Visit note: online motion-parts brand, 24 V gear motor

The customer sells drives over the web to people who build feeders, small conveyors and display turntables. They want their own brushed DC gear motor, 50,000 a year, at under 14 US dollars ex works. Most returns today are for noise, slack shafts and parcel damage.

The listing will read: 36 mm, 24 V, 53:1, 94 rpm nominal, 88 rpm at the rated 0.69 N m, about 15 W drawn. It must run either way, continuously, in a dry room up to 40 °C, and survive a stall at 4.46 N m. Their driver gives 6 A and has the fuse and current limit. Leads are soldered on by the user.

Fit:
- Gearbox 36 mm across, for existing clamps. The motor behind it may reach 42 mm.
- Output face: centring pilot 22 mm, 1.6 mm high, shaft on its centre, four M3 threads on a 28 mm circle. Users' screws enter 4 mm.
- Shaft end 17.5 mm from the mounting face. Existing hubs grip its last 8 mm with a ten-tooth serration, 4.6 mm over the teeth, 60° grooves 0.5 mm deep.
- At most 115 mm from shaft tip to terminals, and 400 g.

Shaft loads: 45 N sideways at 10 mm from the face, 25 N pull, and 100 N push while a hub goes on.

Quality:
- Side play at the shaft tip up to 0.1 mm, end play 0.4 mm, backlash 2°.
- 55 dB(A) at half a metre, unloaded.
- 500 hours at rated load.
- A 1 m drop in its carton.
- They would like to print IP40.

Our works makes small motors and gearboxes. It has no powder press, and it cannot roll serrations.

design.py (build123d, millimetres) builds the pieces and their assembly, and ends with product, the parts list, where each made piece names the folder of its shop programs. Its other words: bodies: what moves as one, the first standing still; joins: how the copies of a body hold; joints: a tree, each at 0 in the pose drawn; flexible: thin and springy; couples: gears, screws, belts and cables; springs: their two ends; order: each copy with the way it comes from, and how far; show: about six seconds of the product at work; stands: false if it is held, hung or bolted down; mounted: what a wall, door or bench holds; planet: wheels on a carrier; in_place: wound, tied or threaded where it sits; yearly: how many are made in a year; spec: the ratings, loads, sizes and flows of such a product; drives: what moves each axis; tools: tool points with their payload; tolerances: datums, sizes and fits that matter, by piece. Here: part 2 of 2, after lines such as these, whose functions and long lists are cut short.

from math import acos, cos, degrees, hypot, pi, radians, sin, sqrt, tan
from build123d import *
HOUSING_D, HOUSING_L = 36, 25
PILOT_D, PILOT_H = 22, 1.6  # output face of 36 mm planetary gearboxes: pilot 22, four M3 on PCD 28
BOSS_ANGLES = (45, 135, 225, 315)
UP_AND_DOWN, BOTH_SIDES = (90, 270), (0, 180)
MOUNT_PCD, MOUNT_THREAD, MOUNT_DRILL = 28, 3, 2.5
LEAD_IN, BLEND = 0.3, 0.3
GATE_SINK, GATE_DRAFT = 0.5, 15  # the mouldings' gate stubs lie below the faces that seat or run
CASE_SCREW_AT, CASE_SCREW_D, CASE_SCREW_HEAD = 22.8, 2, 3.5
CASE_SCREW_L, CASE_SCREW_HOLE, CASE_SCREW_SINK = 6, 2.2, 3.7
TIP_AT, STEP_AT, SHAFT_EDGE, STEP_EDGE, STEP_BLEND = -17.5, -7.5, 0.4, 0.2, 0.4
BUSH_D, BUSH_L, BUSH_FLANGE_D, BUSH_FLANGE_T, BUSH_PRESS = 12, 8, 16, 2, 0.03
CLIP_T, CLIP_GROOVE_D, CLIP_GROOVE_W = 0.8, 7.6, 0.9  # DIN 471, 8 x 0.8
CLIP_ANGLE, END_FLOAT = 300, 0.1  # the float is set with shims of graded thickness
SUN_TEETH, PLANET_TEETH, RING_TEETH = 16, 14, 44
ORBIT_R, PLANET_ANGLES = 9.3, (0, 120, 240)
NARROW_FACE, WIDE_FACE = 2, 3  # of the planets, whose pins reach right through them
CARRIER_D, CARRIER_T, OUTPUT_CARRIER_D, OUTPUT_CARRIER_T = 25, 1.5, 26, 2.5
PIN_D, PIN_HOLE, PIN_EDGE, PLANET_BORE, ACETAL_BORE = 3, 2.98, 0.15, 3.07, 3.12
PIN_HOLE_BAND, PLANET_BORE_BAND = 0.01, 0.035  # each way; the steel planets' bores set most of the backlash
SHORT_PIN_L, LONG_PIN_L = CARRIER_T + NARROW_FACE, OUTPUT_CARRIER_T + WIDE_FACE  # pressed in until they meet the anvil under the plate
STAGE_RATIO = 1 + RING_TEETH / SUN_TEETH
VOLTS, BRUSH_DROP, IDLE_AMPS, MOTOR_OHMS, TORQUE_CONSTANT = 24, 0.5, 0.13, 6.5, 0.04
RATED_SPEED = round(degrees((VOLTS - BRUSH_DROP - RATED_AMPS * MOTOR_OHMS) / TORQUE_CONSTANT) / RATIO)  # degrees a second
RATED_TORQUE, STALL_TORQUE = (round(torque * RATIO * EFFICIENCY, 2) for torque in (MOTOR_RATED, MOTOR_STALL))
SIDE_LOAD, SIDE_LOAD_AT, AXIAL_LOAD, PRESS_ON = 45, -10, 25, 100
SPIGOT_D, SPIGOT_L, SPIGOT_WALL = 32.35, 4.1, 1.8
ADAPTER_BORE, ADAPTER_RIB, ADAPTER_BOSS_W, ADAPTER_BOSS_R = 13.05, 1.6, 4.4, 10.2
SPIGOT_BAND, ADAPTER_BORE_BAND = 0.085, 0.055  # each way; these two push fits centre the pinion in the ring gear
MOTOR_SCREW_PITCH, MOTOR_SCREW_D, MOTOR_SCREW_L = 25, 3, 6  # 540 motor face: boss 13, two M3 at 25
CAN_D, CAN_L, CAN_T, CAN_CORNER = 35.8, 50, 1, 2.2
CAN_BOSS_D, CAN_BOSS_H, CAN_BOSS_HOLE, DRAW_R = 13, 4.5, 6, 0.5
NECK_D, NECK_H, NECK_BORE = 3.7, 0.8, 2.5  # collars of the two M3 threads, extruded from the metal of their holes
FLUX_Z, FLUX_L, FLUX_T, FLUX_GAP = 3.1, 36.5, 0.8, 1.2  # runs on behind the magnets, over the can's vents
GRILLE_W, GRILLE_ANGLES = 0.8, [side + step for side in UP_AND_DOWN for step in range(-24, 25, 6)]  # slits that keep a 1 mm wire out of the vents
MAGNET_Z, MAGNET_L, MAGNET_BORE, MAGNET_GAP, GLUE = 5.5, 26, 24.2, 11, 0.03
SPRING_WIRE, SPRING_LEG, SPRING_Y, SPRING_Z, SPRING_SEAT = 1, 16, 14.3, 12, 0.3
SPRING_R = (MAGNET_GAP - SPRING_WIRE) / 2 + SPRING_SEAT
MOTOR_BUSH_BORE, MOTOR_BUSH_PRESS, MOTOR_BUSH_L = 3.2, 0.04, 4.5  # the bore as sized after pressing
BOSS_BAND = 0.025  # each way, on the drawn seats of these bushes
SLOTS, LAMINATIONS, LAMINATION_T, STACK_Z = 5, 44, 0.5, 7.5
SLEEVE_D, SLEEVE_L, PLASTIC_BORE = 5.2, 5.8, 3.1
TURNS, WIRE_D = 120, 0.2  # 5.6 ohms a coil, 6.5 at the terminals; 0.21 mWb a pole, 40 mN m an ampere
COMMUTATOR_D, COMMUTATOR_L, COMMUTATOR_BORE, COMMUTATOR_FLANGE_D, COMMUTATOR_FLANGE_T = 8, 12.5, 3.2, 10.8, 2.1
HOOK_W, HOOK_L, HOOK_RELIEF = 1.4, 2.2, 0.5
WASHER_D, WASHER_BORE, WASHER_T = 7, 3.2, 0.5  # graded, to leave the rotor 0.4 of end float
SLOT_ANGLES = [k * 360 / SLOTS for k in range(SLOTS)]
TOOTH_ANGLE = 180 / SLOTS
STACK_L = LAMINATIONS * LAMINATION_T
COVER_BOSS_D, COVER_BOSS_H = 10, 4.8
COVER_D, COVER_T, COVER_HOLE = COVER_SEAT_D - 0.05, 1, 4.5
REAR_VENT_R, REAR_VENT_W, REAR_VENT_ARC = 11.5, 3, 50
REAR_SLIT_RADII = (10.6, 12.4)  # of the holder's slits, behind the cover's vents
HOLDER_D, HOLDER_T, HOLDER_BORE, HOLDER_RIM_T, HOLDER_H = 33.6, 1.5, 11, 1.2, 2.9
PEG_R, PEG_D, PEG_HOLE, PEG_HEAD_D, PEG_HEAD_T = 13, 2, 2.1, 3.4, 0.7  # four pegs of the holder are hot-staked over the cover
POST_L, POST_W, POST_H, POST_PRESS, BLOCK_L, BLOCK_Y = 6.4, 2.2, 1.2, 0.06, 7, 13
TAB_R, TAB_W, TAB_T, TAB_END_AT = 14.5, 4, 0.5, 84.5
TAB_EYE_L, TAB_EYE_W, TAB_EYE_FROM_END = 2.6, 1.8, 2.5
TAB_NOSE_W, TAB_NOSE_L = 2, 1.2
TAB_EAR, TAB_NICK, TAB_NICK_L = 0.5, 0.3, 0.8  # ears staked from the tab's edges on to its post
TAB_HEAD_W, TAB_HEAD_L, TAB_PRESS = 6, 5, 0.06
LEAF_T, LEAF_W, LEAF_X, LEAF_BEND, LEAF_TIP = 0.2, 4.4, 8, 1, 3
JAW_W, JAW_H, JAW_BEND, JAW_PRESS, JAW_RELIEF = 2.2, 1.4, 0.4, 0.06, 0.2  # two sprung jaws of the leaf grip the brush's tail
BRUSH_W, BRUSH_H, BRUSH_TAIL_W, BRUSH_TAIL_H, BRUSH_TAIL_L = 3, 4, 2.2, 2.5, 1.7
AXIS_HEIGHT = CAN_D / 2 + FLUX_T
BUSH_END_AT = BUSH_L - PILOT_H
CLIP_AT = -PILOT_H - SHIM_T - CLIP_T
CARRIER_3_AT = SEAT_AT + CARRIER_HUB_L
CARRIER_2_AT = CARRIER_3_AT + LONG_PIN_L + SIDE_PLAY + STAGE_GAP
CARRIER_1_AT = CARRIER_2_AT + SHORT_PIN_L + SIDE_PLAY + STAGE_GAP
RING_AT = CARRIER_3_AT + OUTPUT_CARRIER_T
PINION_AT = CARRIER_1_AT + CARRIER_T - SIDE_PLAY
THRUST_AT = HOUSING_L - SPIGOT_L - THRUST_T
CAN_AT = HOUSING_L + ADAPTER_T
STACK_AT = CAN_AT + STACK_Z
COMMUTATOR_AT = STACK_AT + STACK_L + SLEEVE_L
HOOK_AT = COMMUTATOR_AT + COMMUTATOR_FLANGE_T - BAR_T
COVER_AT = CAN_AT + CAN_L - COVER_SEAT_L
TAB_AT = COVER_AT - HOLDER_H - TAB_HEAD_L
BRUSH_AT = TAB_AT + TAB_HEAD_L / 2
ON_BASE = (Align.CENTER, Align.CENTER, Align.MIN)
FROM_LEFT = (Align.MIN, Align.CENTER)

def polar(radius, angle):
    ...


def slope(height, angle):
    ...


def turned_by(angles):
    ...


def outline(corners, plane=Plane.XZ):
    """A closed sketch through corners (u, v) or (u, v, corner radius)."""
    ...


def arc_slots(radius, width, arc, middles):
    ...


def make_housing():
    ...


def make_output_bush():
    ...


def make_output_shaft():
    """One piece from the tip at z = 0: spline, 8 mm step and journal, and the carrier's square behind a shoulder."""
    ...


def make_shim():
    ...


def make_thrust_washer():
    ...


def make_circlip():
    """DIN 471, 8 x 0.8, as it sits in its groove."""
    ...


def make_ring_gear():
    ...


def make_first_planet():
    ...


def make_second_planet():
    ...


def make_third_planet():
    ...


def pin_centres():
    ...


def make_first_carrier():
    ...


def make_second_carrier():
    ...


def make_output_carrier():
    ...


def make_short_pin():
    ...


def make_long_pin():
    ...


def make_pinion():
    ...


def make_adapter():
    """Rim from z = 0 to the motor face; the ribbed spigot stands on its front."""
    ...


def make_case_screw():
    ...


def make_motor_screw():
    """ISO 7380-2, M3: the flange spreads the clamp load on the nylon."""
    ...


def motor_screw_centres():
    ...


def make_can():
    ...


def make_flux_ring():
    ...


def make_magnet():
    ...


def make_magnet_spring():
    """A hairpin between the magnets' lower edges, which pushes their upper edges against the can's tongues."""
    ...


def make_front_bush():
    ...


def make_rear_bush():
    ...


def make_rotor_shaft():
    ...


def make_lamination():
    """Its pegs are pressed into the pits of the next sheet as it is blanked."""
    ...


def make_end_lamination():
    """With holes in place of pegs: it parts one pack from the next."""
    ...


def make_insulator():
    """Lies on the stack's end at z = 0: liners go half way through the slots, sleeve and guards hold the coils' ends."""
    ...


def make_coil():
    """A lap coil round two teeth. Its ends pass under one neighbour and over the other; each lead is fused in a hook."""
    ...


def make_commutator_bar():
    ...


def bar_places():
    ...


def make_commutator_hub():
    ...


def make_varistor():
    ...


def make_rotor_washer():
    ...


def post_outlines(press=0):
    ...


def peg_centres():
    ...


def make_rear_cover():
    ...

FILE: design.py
def brush_holder(staked):
    """Lies on the cover's inner face at z = 0; its posts carry the terminals out through the cover."""
    r, flat = HOLDER_D / 2, HOLDER_D / 2 - GATE_SINK
    with BuildPart() as holder:
        revolve(outline([(HOLDER_BORE / 2, 0), (r, 0), (r - slope(HOLDER_H, 1), -HOLDER_H), (HOLDER_BORE / 2, -HOLDER_H)]), Axis.Z)
        extrude(outline([(flat, 0), (r, 0), (r, -HOLDER_H), (flat - slope(HOLDER_H, 1), -HOLDER_H)]), r, both=True, mode=Mode.SUBTRACT)  # flat for the gate
        with BuildSketch(Plane.XY.offset(-HOLDER_H)) as room:  # a rim and two blocks for the terminals stay
            Circle(r - HOLDER_RIM_T)
            with Locations((flat - HOLDER_RIM_T, 0)):
                Rectangle(r, HOLDER_D, align=FROM_LEFT, mode=Mode.SUBTRACT)
            with Locations(*[turn * Pos(BLOCK_Y, 0) for turn in turned_by(UP_AND_DOWN)]):
                Rectangle(r, BLOCK_L, align=FROM_LEFT, mode=Mode.SUBTRACT)
            fillet(room.vertices(), 2 * BLEND)
        extrude(amount=HOLDER_H - HOLDER_T, mode=Mode.SUBTRACT)
        fillet(holder.faces().filter_by(Plane.XY).group_by(Axis.Z)[1][0].outer_wire().edges(), 0.5)
        extrude(post_outlines(POST_PRESS), POST_H)
        with Locations((0, TAB_R), (0, -TAB_R)):
            Box(TAB_W - TAB_PRESS, TAB_T, 3 * HOLDER_H, mode=Mode.SUBTRACT)
        for radius in REAR_SLIT_RADII:
            extrude(arc_slots(radius, GRILLE_W, REAR_VENT_ARC, BOTH_SIDES), HOLDER_T, both=True, mode=Mode.SUBTRACT)
        with Locations(*peg_centres()):
            Cylinder(PEG_D / 2, COVER_T + PEG_HEAD_T * (1 if staked else (PEG_HEAD_D / PEG_D) ** 2), align=ON_BASE)
        if staked:
            with Locations(*[(x, y, COVER_T) for x, y in peg_centres()]):
                Cylinder(PEG_HEAD_D / 2, PEG_HEAD_T, align=ON_BASE)
            fillet(holder.edges().group_by(Axis.Z)[-1], BLEND)
    return holder.part


def make_brush_holder():
    return brush_holder(staked=True)


def terminal_corners(staked=False):
    length, head, half, post_top = TAB_END_AT - TAB_AT, TAB_HEAD_W / 2, TAB_W / 2, COVER_AT + POST_H - TAB_AT
    ear = [(half, post_top), (half + TAB_EAR, post_top), (half - TAB_NICK, post_top + TAB_EAR + TAB_NICK), (half, post_top + TAB_EAR + TAB_NICK_L)]
    side = [(head, 0, 0.5), (head, TAB_HEAD_L, 0.3), (half, TAB_HEAD_L), *(ear if staked else []), (half, length - TAB_NOSE_L, 0.5), (TAB_NOSE_W / 2, length, 0.3)]
    return side + [(-corner[0], *corner[1:]) for corner in reversed(side)]


def tab(staked):
    with BuildPart() as terminal:
        extrude(outline(terminal_corners(staked)), TAB_T / 2, both=True)
        with BuildSketch(Plane.XZ):
            with Locations((0, TAB_END_AT - TAB_AT - TAB_EYE_FROM_END)):
                SlotOverall(TAB_EYE_L, TAB_EYE_W, rotation=90)
        extrude(amount=TAB_T, both=True, mode=Mode.SUBTRACT)
    return terminal.part


def make_terminal():
    return tab(staked=True)


def make_brush_leaf():
    """Runs from the terminal on +y to the brush on -x."""
    top, root = TAB_R - TAB_T / 2, TAB_HEAD_W / 2
    section = outline([(root, top), (-LEAF_X - LEAF_T, top, LEAF_BEND + LEAF_T), (-LEAF_X - LEAF_T, -LEAF_TIP),
                       (-LEAF_X, -LEAF_TIP), (-LEAF_X, top - LEAF_T, LEAF_BEND), (root, top - LEAF_T)], Plane.XY)
    grip = (BRUSH_TAIL_W - JAW_PRESS) / 2
    window = grip + JAW_BEND + LEAF_T + JAW_RELIEF
    jaw = [(-LEAF_X, window), (-LEAF_X, grip, JAW_BEND + LEAF_T), (-LEAF_X - JAW_H, grip), (-LEAF_X - JAW_H, grip + LEAF_T),
           (-LEAF_X - LEAF_T, grip + LEAF_T, JAW_BEND), (-LEAF_X - LEAF_T, window)]
    with BuildPart() as leaf:
        extrude(section, LEAF_W / 2, both=True)
        with Locations((-LEAF_X, 0)):
            Box(1, 2 * window, JAW_W + 2 * JAW_RELIEF, mode=Mode.SUBTRACT)
        for side in (1, -1):
            extrude(outline([(x, side * y, *radius) for x, y, *radius in jaw], Plane.XY), JAW_W / 2, both=True)
    return leaf.part


def make_brush():
    with BuildPart() as brush:
        with Locations((-LEAF_X, 0)):
            Box(LEAF_X, BRUSH_W, BRUSH_H, align=(Align.MIN, Align.CENTER, Align.CENTER))
            Box(BRUSH_TAIL_L, BRUSH_TAIL_W, BRUSH_TAIL_H, align=(Align.MAX, Align.CENTER, Align.CENTER))
        chamfer(brush.edges().group_by(Axis.X)[0], LEAD_IN)
        Hole(COMMUTATOR_D / 2)
    return brush.part


# ---------------------------------------------------------------- assembly

def at(x, angle=0):
    """On the axis, x behind the mounting face, turned by angle; a piece's +y is up at angle 0."""
    return Pos(x, 0, AXIS_HEIGHT) * Plane.YZ.location * Rot(0, 0, angle)


def point(x, radius=0, angle=0):
    return list((at(x, angle) * Pos(radius, 0)).position)


def pin_places(x):
    return [at(x, angle) * Pos(ORBIT_R, 0) for angle in PLANET_ANGLES]


def planet_places(x):
    """Each planet is turned so that it meshes with sun and ring."""
    spins = [(180 + angle * SUN_TEETH) / PLANET_TEETH for angle in PLANET_ANGLES]
    return [place * Rot(0, 0, spin) for place, spin in zip(pin_places(x), spins)]


if __name__ == "__main__":
    FLIP = Rot(180, 0, 0)
    shim, short_pin, long_pin = make_shim(), make_short_pin(), make_long_pin()
    first_planet, second_planet, third_planet = make_first_planet(), make_second_planet(), make_third_planet()
    case_screw, motor_screw = make_case_screw(), make_motor_screw()
    magnet, rotor_washer = make_magnet(), make_rotor_washer()
    sheet, insulator, coil, bar = make_lamination(), make_insulator(), make_coil(), make_commutator_bar()
    terminal, brush_leaf, brush = make_terminal(), make_brush_leaf(), make_brush()
    case_screw_r = (HOUSING_D - CASE_SCREW_SINK + CASE_SCREW_HEAD) / 2
    assembly = Compound(children=[
        at(0) * make_housing(),  # Housing-1
        at(-PILOT_H) * make_output_bush(),  # Output bush-1
        at(RING_AT) * make_ring_gear(),  # Ring gear-1
        at(TIP_AT) * make_output_shaft(),  # Output shaft-1
        at(CLIP_AT, CLIP_ANGLE) * make_circlip(),  # Circlip-1
        *[at(x) * shim for x in (CLIP_AT + CLIP_T, BUSH_END_AT)],  # Shim
        at(CARRIER_3_AT) * make_output_carrier(),  # Output carrier-1
        *[place * long_pin for place in pin_places(CARRIER_3_AT)],  # Long pin
        *[place * third_planet for place in planet_places(CARRIER_3_AT + OUTPUT_CARRIER_T)],  # Third planet
        at(CARRIER_2_AT) * make_second_carrier(),  # Second carrier-1
        *[place * second_planet for place in planet_places(CARRIER_2_AT + CARRIER_T)],  # Second planet
        at(CARRIER_1_AT) * make_first_carrier(),  # First carrier-1
        *[place * first_planet for place in planet_places(CARRIER_1_AT + CARRIER_T)],  # First planet
        *[place * short_pin for place in pin_places(CARRIER_1_AT) + pin_places(CARRIER_2_AT)],  # Short pin
        at(THRUST_AT) * make_thrust_washer(),  # Thrust washer-1
        at(HOUSING_L) * make_adapter(),  # Adapter-1
        *[at(CASE_SCREW_AT, angle) * Pos(case_screw_r, 0) * Rot(0, 90, 0) * case_screw for angle in BOSS_ANGLES],  # Case screw
        *[at(HOUSING_L, angle) * Pos(MOTOR_SCREW_PITCH / 2, 0) * FLIP * motor_screw for angle in UP_AND_DOWN],  # Motor screw
        at(CAN_AT) * make_can(),  # Can-1
        at(CAN_AT + FLUX_Z) * make_flux_ring(),  # Flux ring-1
        at(CAN_AT + CAN_T - CAN_BOSS_H) * make_front_bush(),  # Front bush-1
        *[at(CAN_AT + MAGNET_Z, angle) * magnet for angle in BOTH_SIDES],  # Magnet
        at(CAN_AT + SPRING_Z) * Pos(0, -SPRING_Y) * make_magnet_spring(),  # Magnet spring-1
        at(PINION_AT) * make_rotor_shaft(),  # Rotor shaft-1
        at(PINION_AT) * make_pinion(),  # Pinion-1
        *[at(STACK_AT + k * LAMINATION_T) * sheet for k in range(LAMINATIONS - 1)],  # Lamination
        at(STACK_AT + STACK_L - LAMINATION_T) * make_end_lamination(),  # End lamination-1
        *[place * insulator for place in (at(STACK_AT) * FLIP, at(STACK_AT + STACK_L))],  # Insulator
        *[at(STACK_AT + STACK_L / 2, angle) * coil for angle in SLOT_ANGLES],  # Coil
        at(COMMUTATOR_AT) * make_commutator_hub(),  # Commutator hub-1
        *[at(COMMUTATOR_AT) * place * bar for place in bar_places()],  # Commutator bar
        at(HOOK_AT + HOOK_L) * make_varistor(),  # Varistor-1
        *[at(x) * rotor_washer for x in (STACK_AT - SLEEVE_L - WASHER_T, COMMUTATOR_AT + COMMUTATOR_L)],  # Rotor washer
        at(COVER_AT) * make_rear_cover(),  # Rear cover-1
        at(COVER_AT + COVER_BOSS_H - MOTOR_BUSH_L) * make_rear_bush(),  # Rear bush-1
        at(COVER_AT) * make_brush_holder(),  # Brush holder-1
        *[at(TAB_AT, angle) * Pos(0, TAB_R) * terminal for angle in BOTH_SIDES],  # Terminal
        *[at(BRUSH_AT, angle) * brush_leaf for angle in BOTH_SIDES],  # Brush leaf
        *[at(BRUSH_AT, angle) * brush for angle in BOTH_SIDES],  # Brush
    ])


# ---------------------------------------------------------------- product

FRONT, REAR = [-1, 0, 0], [1, 0, 0]
STAGES = (("first", "First planet", "Pinion-1"), ("second", "Second planet", "First carrier-1"), ("third", "Third planet", "Second carrier-1"))
CARRIERS = {"first": "first carrier", "second": "second carrier", "third": "output"}
SUNS = {"first": "rotor", "second": "first carrier", "third": "second carrier"}
PLANETS_AT = {"first": CARRIER_1_AT + CARRIER_T + NARROW_FACE / 2, "second": CARRIER_2_AT + CARRIER_T + NARROW_FACE / 2,
              "third": CARRIER_3_AT + OUTPUT_CARRIER_T + WIDE_FACE / 2}


def copies(name, count, first=1):
    return [f"{name}-{k}" for k in range(first, first + count)]


def put(names, way, travel):
    return {"put": [names] if isinstance(names, str) else names, "from": way, "travel": travel}


def made(name, material, finish, **more):
    return {name: {"folder": name.lower().replace(" ", "_"), "material": material, "finish": finish, **more}}


def roller(name, length, grams):
    return {name: {"bought": f"hardened and ground bearing roller {PIN_D} x {length:g}", "material": "bearing steel 100Cr6", "finish": "bright steel", "grams": grams}}


GEAR_STEEL = "alloy steel 42CrMo4"
PACK = [*copies("Lamination", LAMINATIONS - 1), "End lamination-1"]

product = {
    "name": "Brushed DC planetary gear motor, 36 mm, 24 V, 53:1, 94 rpm nominal, 88 at rated torque",
    "yearly": 50000,
    "pieces": {
        **made("Housing", "zinc", "zinc"),
        **made("Ring gear", "steel C45", "steel"),
        **made("Output shaft", "alloy steel 42CrMo4", "bright steel"),
        **made("Output carrier", "alloy steel 42CrMo4", "steel"),
        **made("Second carrier", GEAR_STEEL, "steel"),
        **made("First carrier", GEAR_STEEL, "steel"),
        **made("Third planet", GEAR_STEEL, "steel"),
        **made("Second planet", GEAR_STEEL, "steel"),
        **made("First planet", "acetal (POM)", "white plastic"),
        **made("Pinion", GEAR_STEEL, "steel"),
        **made("Thrust washer", "spring steel", "steel"),
        **made("Adapter", "PA6-GF30", "black plastic"),
        **made("Can", "steel DC01", "zinc steel", set=True, threads=[
            {"male": False, "d": MOTOR_SCREW_D, "pitch": 0.5, "from": [0, y, 0], "to": [0, y, CAN_T + NECK_H]} for _, y in motor_screw_centres()]),
        **made("Flux ring", "galvanised steel DX51D", "zinc steel", set=True),
        **made("Magnet spring", "spring steel", "steel", flexible=True),
        **made("Rotor shaft", "stainless steel 420", "bright steel"),
        **made("Lamination", "electrical steel M400-50A", "steel"),
        **made("End lamination", "electrical steel M400-50A", "steel"),
        **made("Insulator", "PA6", "white plastic"),
        **made("Commutator hub", "bakelite", "brown plastic"),
        **made("Commutator bar", "copper", "copper", set=True),
        **made("Rear cover", "steel DC01", "zinc steel"),
        **made("Brush holder", "PBT-GF30 V0", "black plastic", set=True),
        **made("Terminal", "brass C260", "brass", set=True),
        **made("Brush leaf", "phosphor bronze", "bronze", flexible=True),
        **roller("Long pin", LONG_PIN_L, 0.3),
        **roller("Short pin", SHORT_PIN_L, 0.2),
        "Shim": {"bought": "hardened shim ring 8 x 11 x 0.3", "material": "spring steel", "finish": "blackened steel", "grams": 0.1},
        "Output bush": {"bought": "oil-filled sintered bronze flanged bush ISO 2795, 8 F7 x 12 r7 x 8", "material": "sintered bronze", "finish": "bronze", "grams": 4.5},
        "Front bush": {"bought": "oil-filled sintered bronze bush 3.2 x 11 x 4.5", "material": "sintered bronze", "finish": "bronze", "grams": 2.6},
        "Rear bush": {"bought": "oil-filled sintered bronze bush 3.2 x 8 x 4.5", "material": "sintered bronze", "finish": "bronze", "grams": 1.2},
        "Circlip": {"bought": "retaining ring DIN 471 8 x 0.8", "material": "spring steel", "finish": "blackened steel", "flexible": True, "grams": 0.2},
        "Case screw": {"bought": "thread-forming countersunk screw for plastics 2 x 6, cross recess", "material": "steel", "finish": "blackened steel", "grams": 0.15,
                       "threads": [{"male": True, "d": CASE_SCREW_D, "pitch": -0.6, "from": [0, 0, -1], "to": [0, 0, -CASE_SCREW_L]}]},
        "Motor screw": {"bought": f"flanged button head screw ISO 7380-2, M{MOTOR_SCREW_D} x {MOTOR_SCREW_L}, with locking patch", "material": "steel", "finish": "zinc steel", "grams": 0.55,
                        "threads": [{"male": True, "d": MOTOR_SCREW_D, "pitch": 0.5, "from": [0, 0, 0], "to": [0, 0, -MOTOR_SCREW_L]}]},
        "Magnet": {"bought": "ferrite arc magnet Y30, 33.8 x 24.2 x 26", "material": "ferrite", "finish": "dark grey plastic", "grams": 20.7},
        "Coil": {"bought": f"enamelled copper wire {WIRE_D} mm, coil of {TURNS} turns, 24 V winding", "material": "copper", "finish": "copper", "grams": 3},
        "Varistor": {"bought": "ring varistor 39 V, five electrodes", "material": "ceramic", "finish": "dark grey plastic", "grams": 0.3},
        "Rotor washer": {"bought": "NYLON M3", "finish": "white plastic"},
        "Brush": {"bought": "copper-graphite carbon brush 3 x 4", "material": "copper graphite", "finish": "dark grey plastic", "grams": 0.2},
    },
    "bodies": {  # shims and washers are loose but captive, and count as turning with their shafts
        "stator": ["Housing-1"],
        "output": ["Output shaft-1", "Output carrier-1", "Circlip-1", *copies("Shim", 2), *copies("Long pin", 3)],
        "second carrier": ["Second carrier-1", *copies("Short pin", 3, 4)],
        "first carrier": ["First carrier-1", *copies("Short pin", 3)],
        "rotor": ["Rotor shaft-1", "Pinion-1", "Commutator hub-1", "Varistor-1", *PACK, *copies("Insulator", 2),
                  *copies("Coil", SLOTS), *copies("Commutator bar", SLOTS), *copies("Rotor washer", 2)],
        **{f"{stage} planet {k}": [f"{gear}-{k}"] for stage, gear, _ in STAGES for k in (1, 2, 3)},
    },
    "joins": [
        # The magnet spring holds itself in the magnets' grooves.
        ["Output bush-1", "Housing-1", "press"],
        ["Ring gear-1", "Housing-1", "press"],
        ["Output shaft-1", "Output carrier-1", "press"],
        ["Circlip-1", "Output shaft-1", "snap"],
        *[[pin, "Output carrier-1", "press"] for pin in copies("Long pin", 3)],
        *[[pin, "First carrier-1", "press"] for pin in copies("Short pin", 3)],
        *[[pin, "Second carrier-1", "press"] for pin in copies("Short pin", 3, 4)],
        ["Front bush-1", "Can-1", "press"],
        ["Flux ring-1", "Can-1", "stake"],
        ["Can-1", "Rear cover-1", "stake"],
        *[[name, "Can-1", "glue"] for name in copies("Magnet", 2)],
        *[[name, "Rotor shaft-1", "press"] for name in ["Pinion-1", *copies("Insulator", 2), *PACK]],
        *[[sheet, following, "press"] for sheet, following in zip(PACK, PACK[1:])],
        ["Commutator hub-1", "Rotor shaft-1", "glue"],  # the rotor is balanced after winding
        *[["Commutator hub-1", name, "overmould"] for name in copies("Commutator bar", SLOTS)],
        *[["Varistor-1", name, "solder"] for name in copies("Commutator bar", SLOTS)],
        *[[f"Coil-{k + 1}", f"Commutator bar-{(k - step) % SLOTS + 1}", "weld"] for k in range(SLOTS) for step in (0, 1)],  # one wire, fused in each hook
        ["Rear bush-1", "Rear cover-1", "press"],
        ["Brush holder-1", "Rear cover-1", "stake"],
        *[[f"Terminal-{k}", "Brush holder-1", "stake"] for k in (1, 2)],
        *[[f"Brush leaf-{k}", f"Terminal-{k}", "weld"] for k in (1, 2)],
        *[[f"Brush-{k}", f"Brush leaf-{k}", "press"] for k in (1, 2)],  # between the jaws; the leaf's own force keeps the brush's shoulder seated
    ],
    "joints": [
        {"name": "output", "type": "hinge", "on": "stator", "moves": "output", "at": point(BUSH_END_AT / 2), "axis": REAR},
        # The two sun carriers have no bearing: they float, centred by their planets
        {"name": "second carrier", "type": "hinge", "on": "stator", "moves": "second carrier", "at": point(CARRIER_2_AT), "axis": REAR},
        {"name": "first carrier", "type": "hinge", "on": "stator", "moves": "first carrier", "at": point(CARRIER_1_AT), "axis": REAR},
        {"name": "rotor", "type": "hinge", "on": "stator", "moves": "rotor", "at": point(STACK_AT + STACK_L / 2), "axis": REAR},
        *[{"name": f"{stage} planet {k}", "type": "hinge", "on": CARRIERS[stage], "moves": f"{stage} planet {k}",
           "at": point(PLANETS_AT[stage], ORBIT_R, angle), "axis": REAR} for stage, _, _ in STAGES for k, angle in enumerate(PLANET_ANGLES, 1)],
    ],
    "couples": [
        *[{"follows": SUNS[stage], "drive": CARRIERS[stage], "ratio": STAGE_RATIO, "between": [sun, f"{gear}-1"], "planet": True} for stage, gear, sun in reversed(STAGES)],
        *[{"follows": f"{stage} planet {k}", "drive": CARRIERS[stage], "ratio": -RING_TEETH / PLANET_TEETH, "between": [f"{gear}-{k}", "Ring gear-1"], "planet": True}
          for stage, gear, _ in reversed(STAGES) for k in (1, 2, 3)],
    ],
    # Supply: one rail, 24 V DC from the host's H-bridge, 0.63 A rated and 3.6 A stalled, soldered to the two terminals.
    # The host has the fuse, the current limit and the stop circuit, and is to cut off after 1 s above 1.5 A.
    # The unit has no cable, board, brake, sensor or seal.
    # Circuit: terminal, leaf, brush, bar, two branches of coils, bar, brush, leaf, terminal; the varistor lies across the bars.
    "drives": [{"joint": "output", "by": ["Magnet-1", "Coil-1"], "rated": RATED_TORQUE, "peak": STALL_TORQUE, "speed": RATED_SPEED, "brake": False}],
    "tools": [{"on": "Output shaft-1", "at": point(SIDE_LOAD_AT), "payload_kg": round(SIDE_LOAD / 9.81, 1)}],
    "springs": [{"copy": "Magnet spring-1", **{end: ["stator", [CAN_AT + SPRING_Z + SPRING_LEG, side * SPRING_R, AXIS_HEIGHT - SPRING_Y]]
                                               for end, side in (("from", -1), ("to", 1))}}],
    "order": [
        {"group": "commutator", "steps": [
            *[put(f"Commutator bar-{k}", [0, *polar(1, angle + TOOTH_ANGLE)], 4) for k, angle in enumerate(SLOT_ANGLES, 1)],
            put("Commutator hub-1", FRONT, 14)]},
        {"group": "pack", "steps": [{"put": PACK[-1:]}, *[put(name, FRONT, 1) for name in PACK[-2::-1]]]},  # the die stacks and interlocks it
        {"group": "rotor", "steps": [
            {"put": ["@pack"]},
            put("Rotor shaft-1", FRONT, 50),  # pressed in once, until its end meets the nest's stop
            put("Insulator-1", FRONT, 30), put("Insulator-2", REAR, 38),
            put("@commutator", REAR, 22),
            *[{"put": [name], "in_place": "wound"} for name in copies("Coil", SLOTS)],
            put("Varistor-1", REAR, 20), put("Rotor washer-1", FRONT, 12), put("Rotor washer-2", REAR, 10)]},
        *[{"group": f"brush arm {k}", "steps": [
            {"put": [f"Terminal-{k}"]}, put(f"Brush leaf-{k}", [0, 0, -side], 3), put(f"Brush-{k}", [0, side, 0], 3)]} for k, side in ((1, 1), (2, -1))],
        {"group": "end cap", "steps": [
            {"put": ["Rear cover-1"]},
            put("Rear bush-1", FRONT, 8), put("Brush holder-1", FRONT, 8), put("@brush arm 1", FRONT, 20), put("@brush arm 2", FRONT, 20)]},
        {"group": "field", "steps": [
            {"put": ["Can-1"]},
            put("Front bush-1", REAR, 56), put(copies("Magnet", 2), REAR, 48), put("Magnet spring-1", REAR, 46)]},
        {"group": "motor", "steps": [
            {"put": ["@end cap"]},
            put("@rotor", FRONT, 18),  # a comb holds the brushes apart meanwhile
            put("@field", FRONT, 62), put("Flux ring-1", FRONT, 52),  # rim and dimple are staked afterwards
            put("Pinion-1", FRONT, 8), put("Adapter-1", FRONT, 12), put(copies("Motor screw", 2), FRONT, 12)]},
        {"group": "output stage", "steps": [
            {"put": ["Output carrier-1"]},
            put(copies("Long pin", 3), REAR, 6), put("Output shaft-1", FRONT, 6), put("Shim-2", FRONT, 27)]},
        {"group": "second stage", "steps": [{"put": ["Second carrier-1"]}, put(copies("Short pin", 3, 4), REAR, 5)]},
        {"group": "first stage", "steps": [{"put": ["First carrier-1"]}, put(copies("Short pin", 3), REAR, 5)]},
        {"put": ["Housing-1"]},
        put("Output bush-1", FRONT, 10),  # on a shouldered mandrel, which leaves the bore at size
        put("Ring gear-1", REAR, 17), put("@output stage", REAR, 45),
        put("Shim-1", FRONT, 18), put("Circlip-1", FRONT, 18),
        put(copies("Third planet", 3), REAR, 17), put("@second stage", REAR, 17),
        put(copies("Second planet", 3), REAR, 12), put("@first stage", REAR, 12),
        put(copies("First planet", 3), REAR, 9), put("Thrust washer-1", REAR, 7),
        put("@motor", REAR, 10),  # the pointed teeth turn the free rotor into mesh
        *[put(f"Case screw-{k}", [0, *polar(1, angle)], 8) for k, angle in enumerate(BOSS_ANGLES, 1)],
    ],
    "tolerances": {  # seats of the pressed bushes and pins, the adapter's registers, and the steel planets' bores; the last draw sizes the two bosses
        "Housing": {"features": [{"at": [0, 0, BUSH_END_AT / 2], "d": BUSH_D, "size": "H7"}]},
        "Adapter": {"features": [{"at": [-SPIGOT_D / 2, 0, -SPIGOT_L / 4], "size": [-SPIGOT_BAND, SPIGOT_BAND]},
                                 {"at": [ADAPTER_BORE / 2, 0, 0], "size": [-ADAPTER_BORE_BAND, ADAPTER_BORE_BAND]}]},
        "Can": {"features": [{"at": [0, 0, CAN_T - CAN_BOSS_H / 2], "d": CAN_BOSS_D - 2 * CAN_T, "size": [-BOSS_BAND, BOSS_BAND]}]},
        "Rear cover": {"features": [{"at": [0, 0, COVER_BOSS_H / 2], "d": COVER_BOSS_D - 2 * COVER_T, "size": [-BOSS_BAND, BOSS_BAND]}]},
        **{name: {"features": [{"at": [x, y, CARRIER_T / 2], "size": [-PIN_HOLE_BAND, PIN_HOLE_BAND]} for x, y in pin_centres()]}
           for name in ("First carrier", "Second carrier")},
        **{name: {"features": [{"at": [0, 0, NARROW_FACE / 2], "d": PLANET_BORE, "size": [-PLANET_BORE_BAND, PLANET_BORE_BAND]}]}
           for name in ("Second planet", "Third planet")},
    },
    "show": [{"move": {"output": 360}, "seconds": 3, "steady": True}, {"move": {"output": 0}, "seconds": 3, "steady": True}],
    "stands": False,
    "mounted": ["Housing-1"],
    "spec": {
        "grams": 330,
        "size": [TAB_END_AT - TIP_AT, 2 * AXIS_HEIGHT, 2 * AXIS_HEIGHT],
        "volts": VOLTS,
        "watts": 15,
        "mates": [["Housing-1", f"PCD {MOUNT_PCD}"], ["Housing-1", f"M{MOUNT_THREAD}"]],
        "loads": [
            {"on": "Output shaft-1", "newtons": SIDE_LOAD, "way": [0, 0, -1], "at": point(SIDE_LOAD_AT)},
            {"on": "Output shaft-1", "newtons": AXIAL_LOAD, "way": FRONT, "at": point(TIP_AT)},
            {"on": "Output shaft-1", "newtons": PRESS_ON, "way": REAR, "at": point(TIP_AT)},
            {"joint": "output", "newton_metres": STALL_TORQUE},
        ],
    },
}
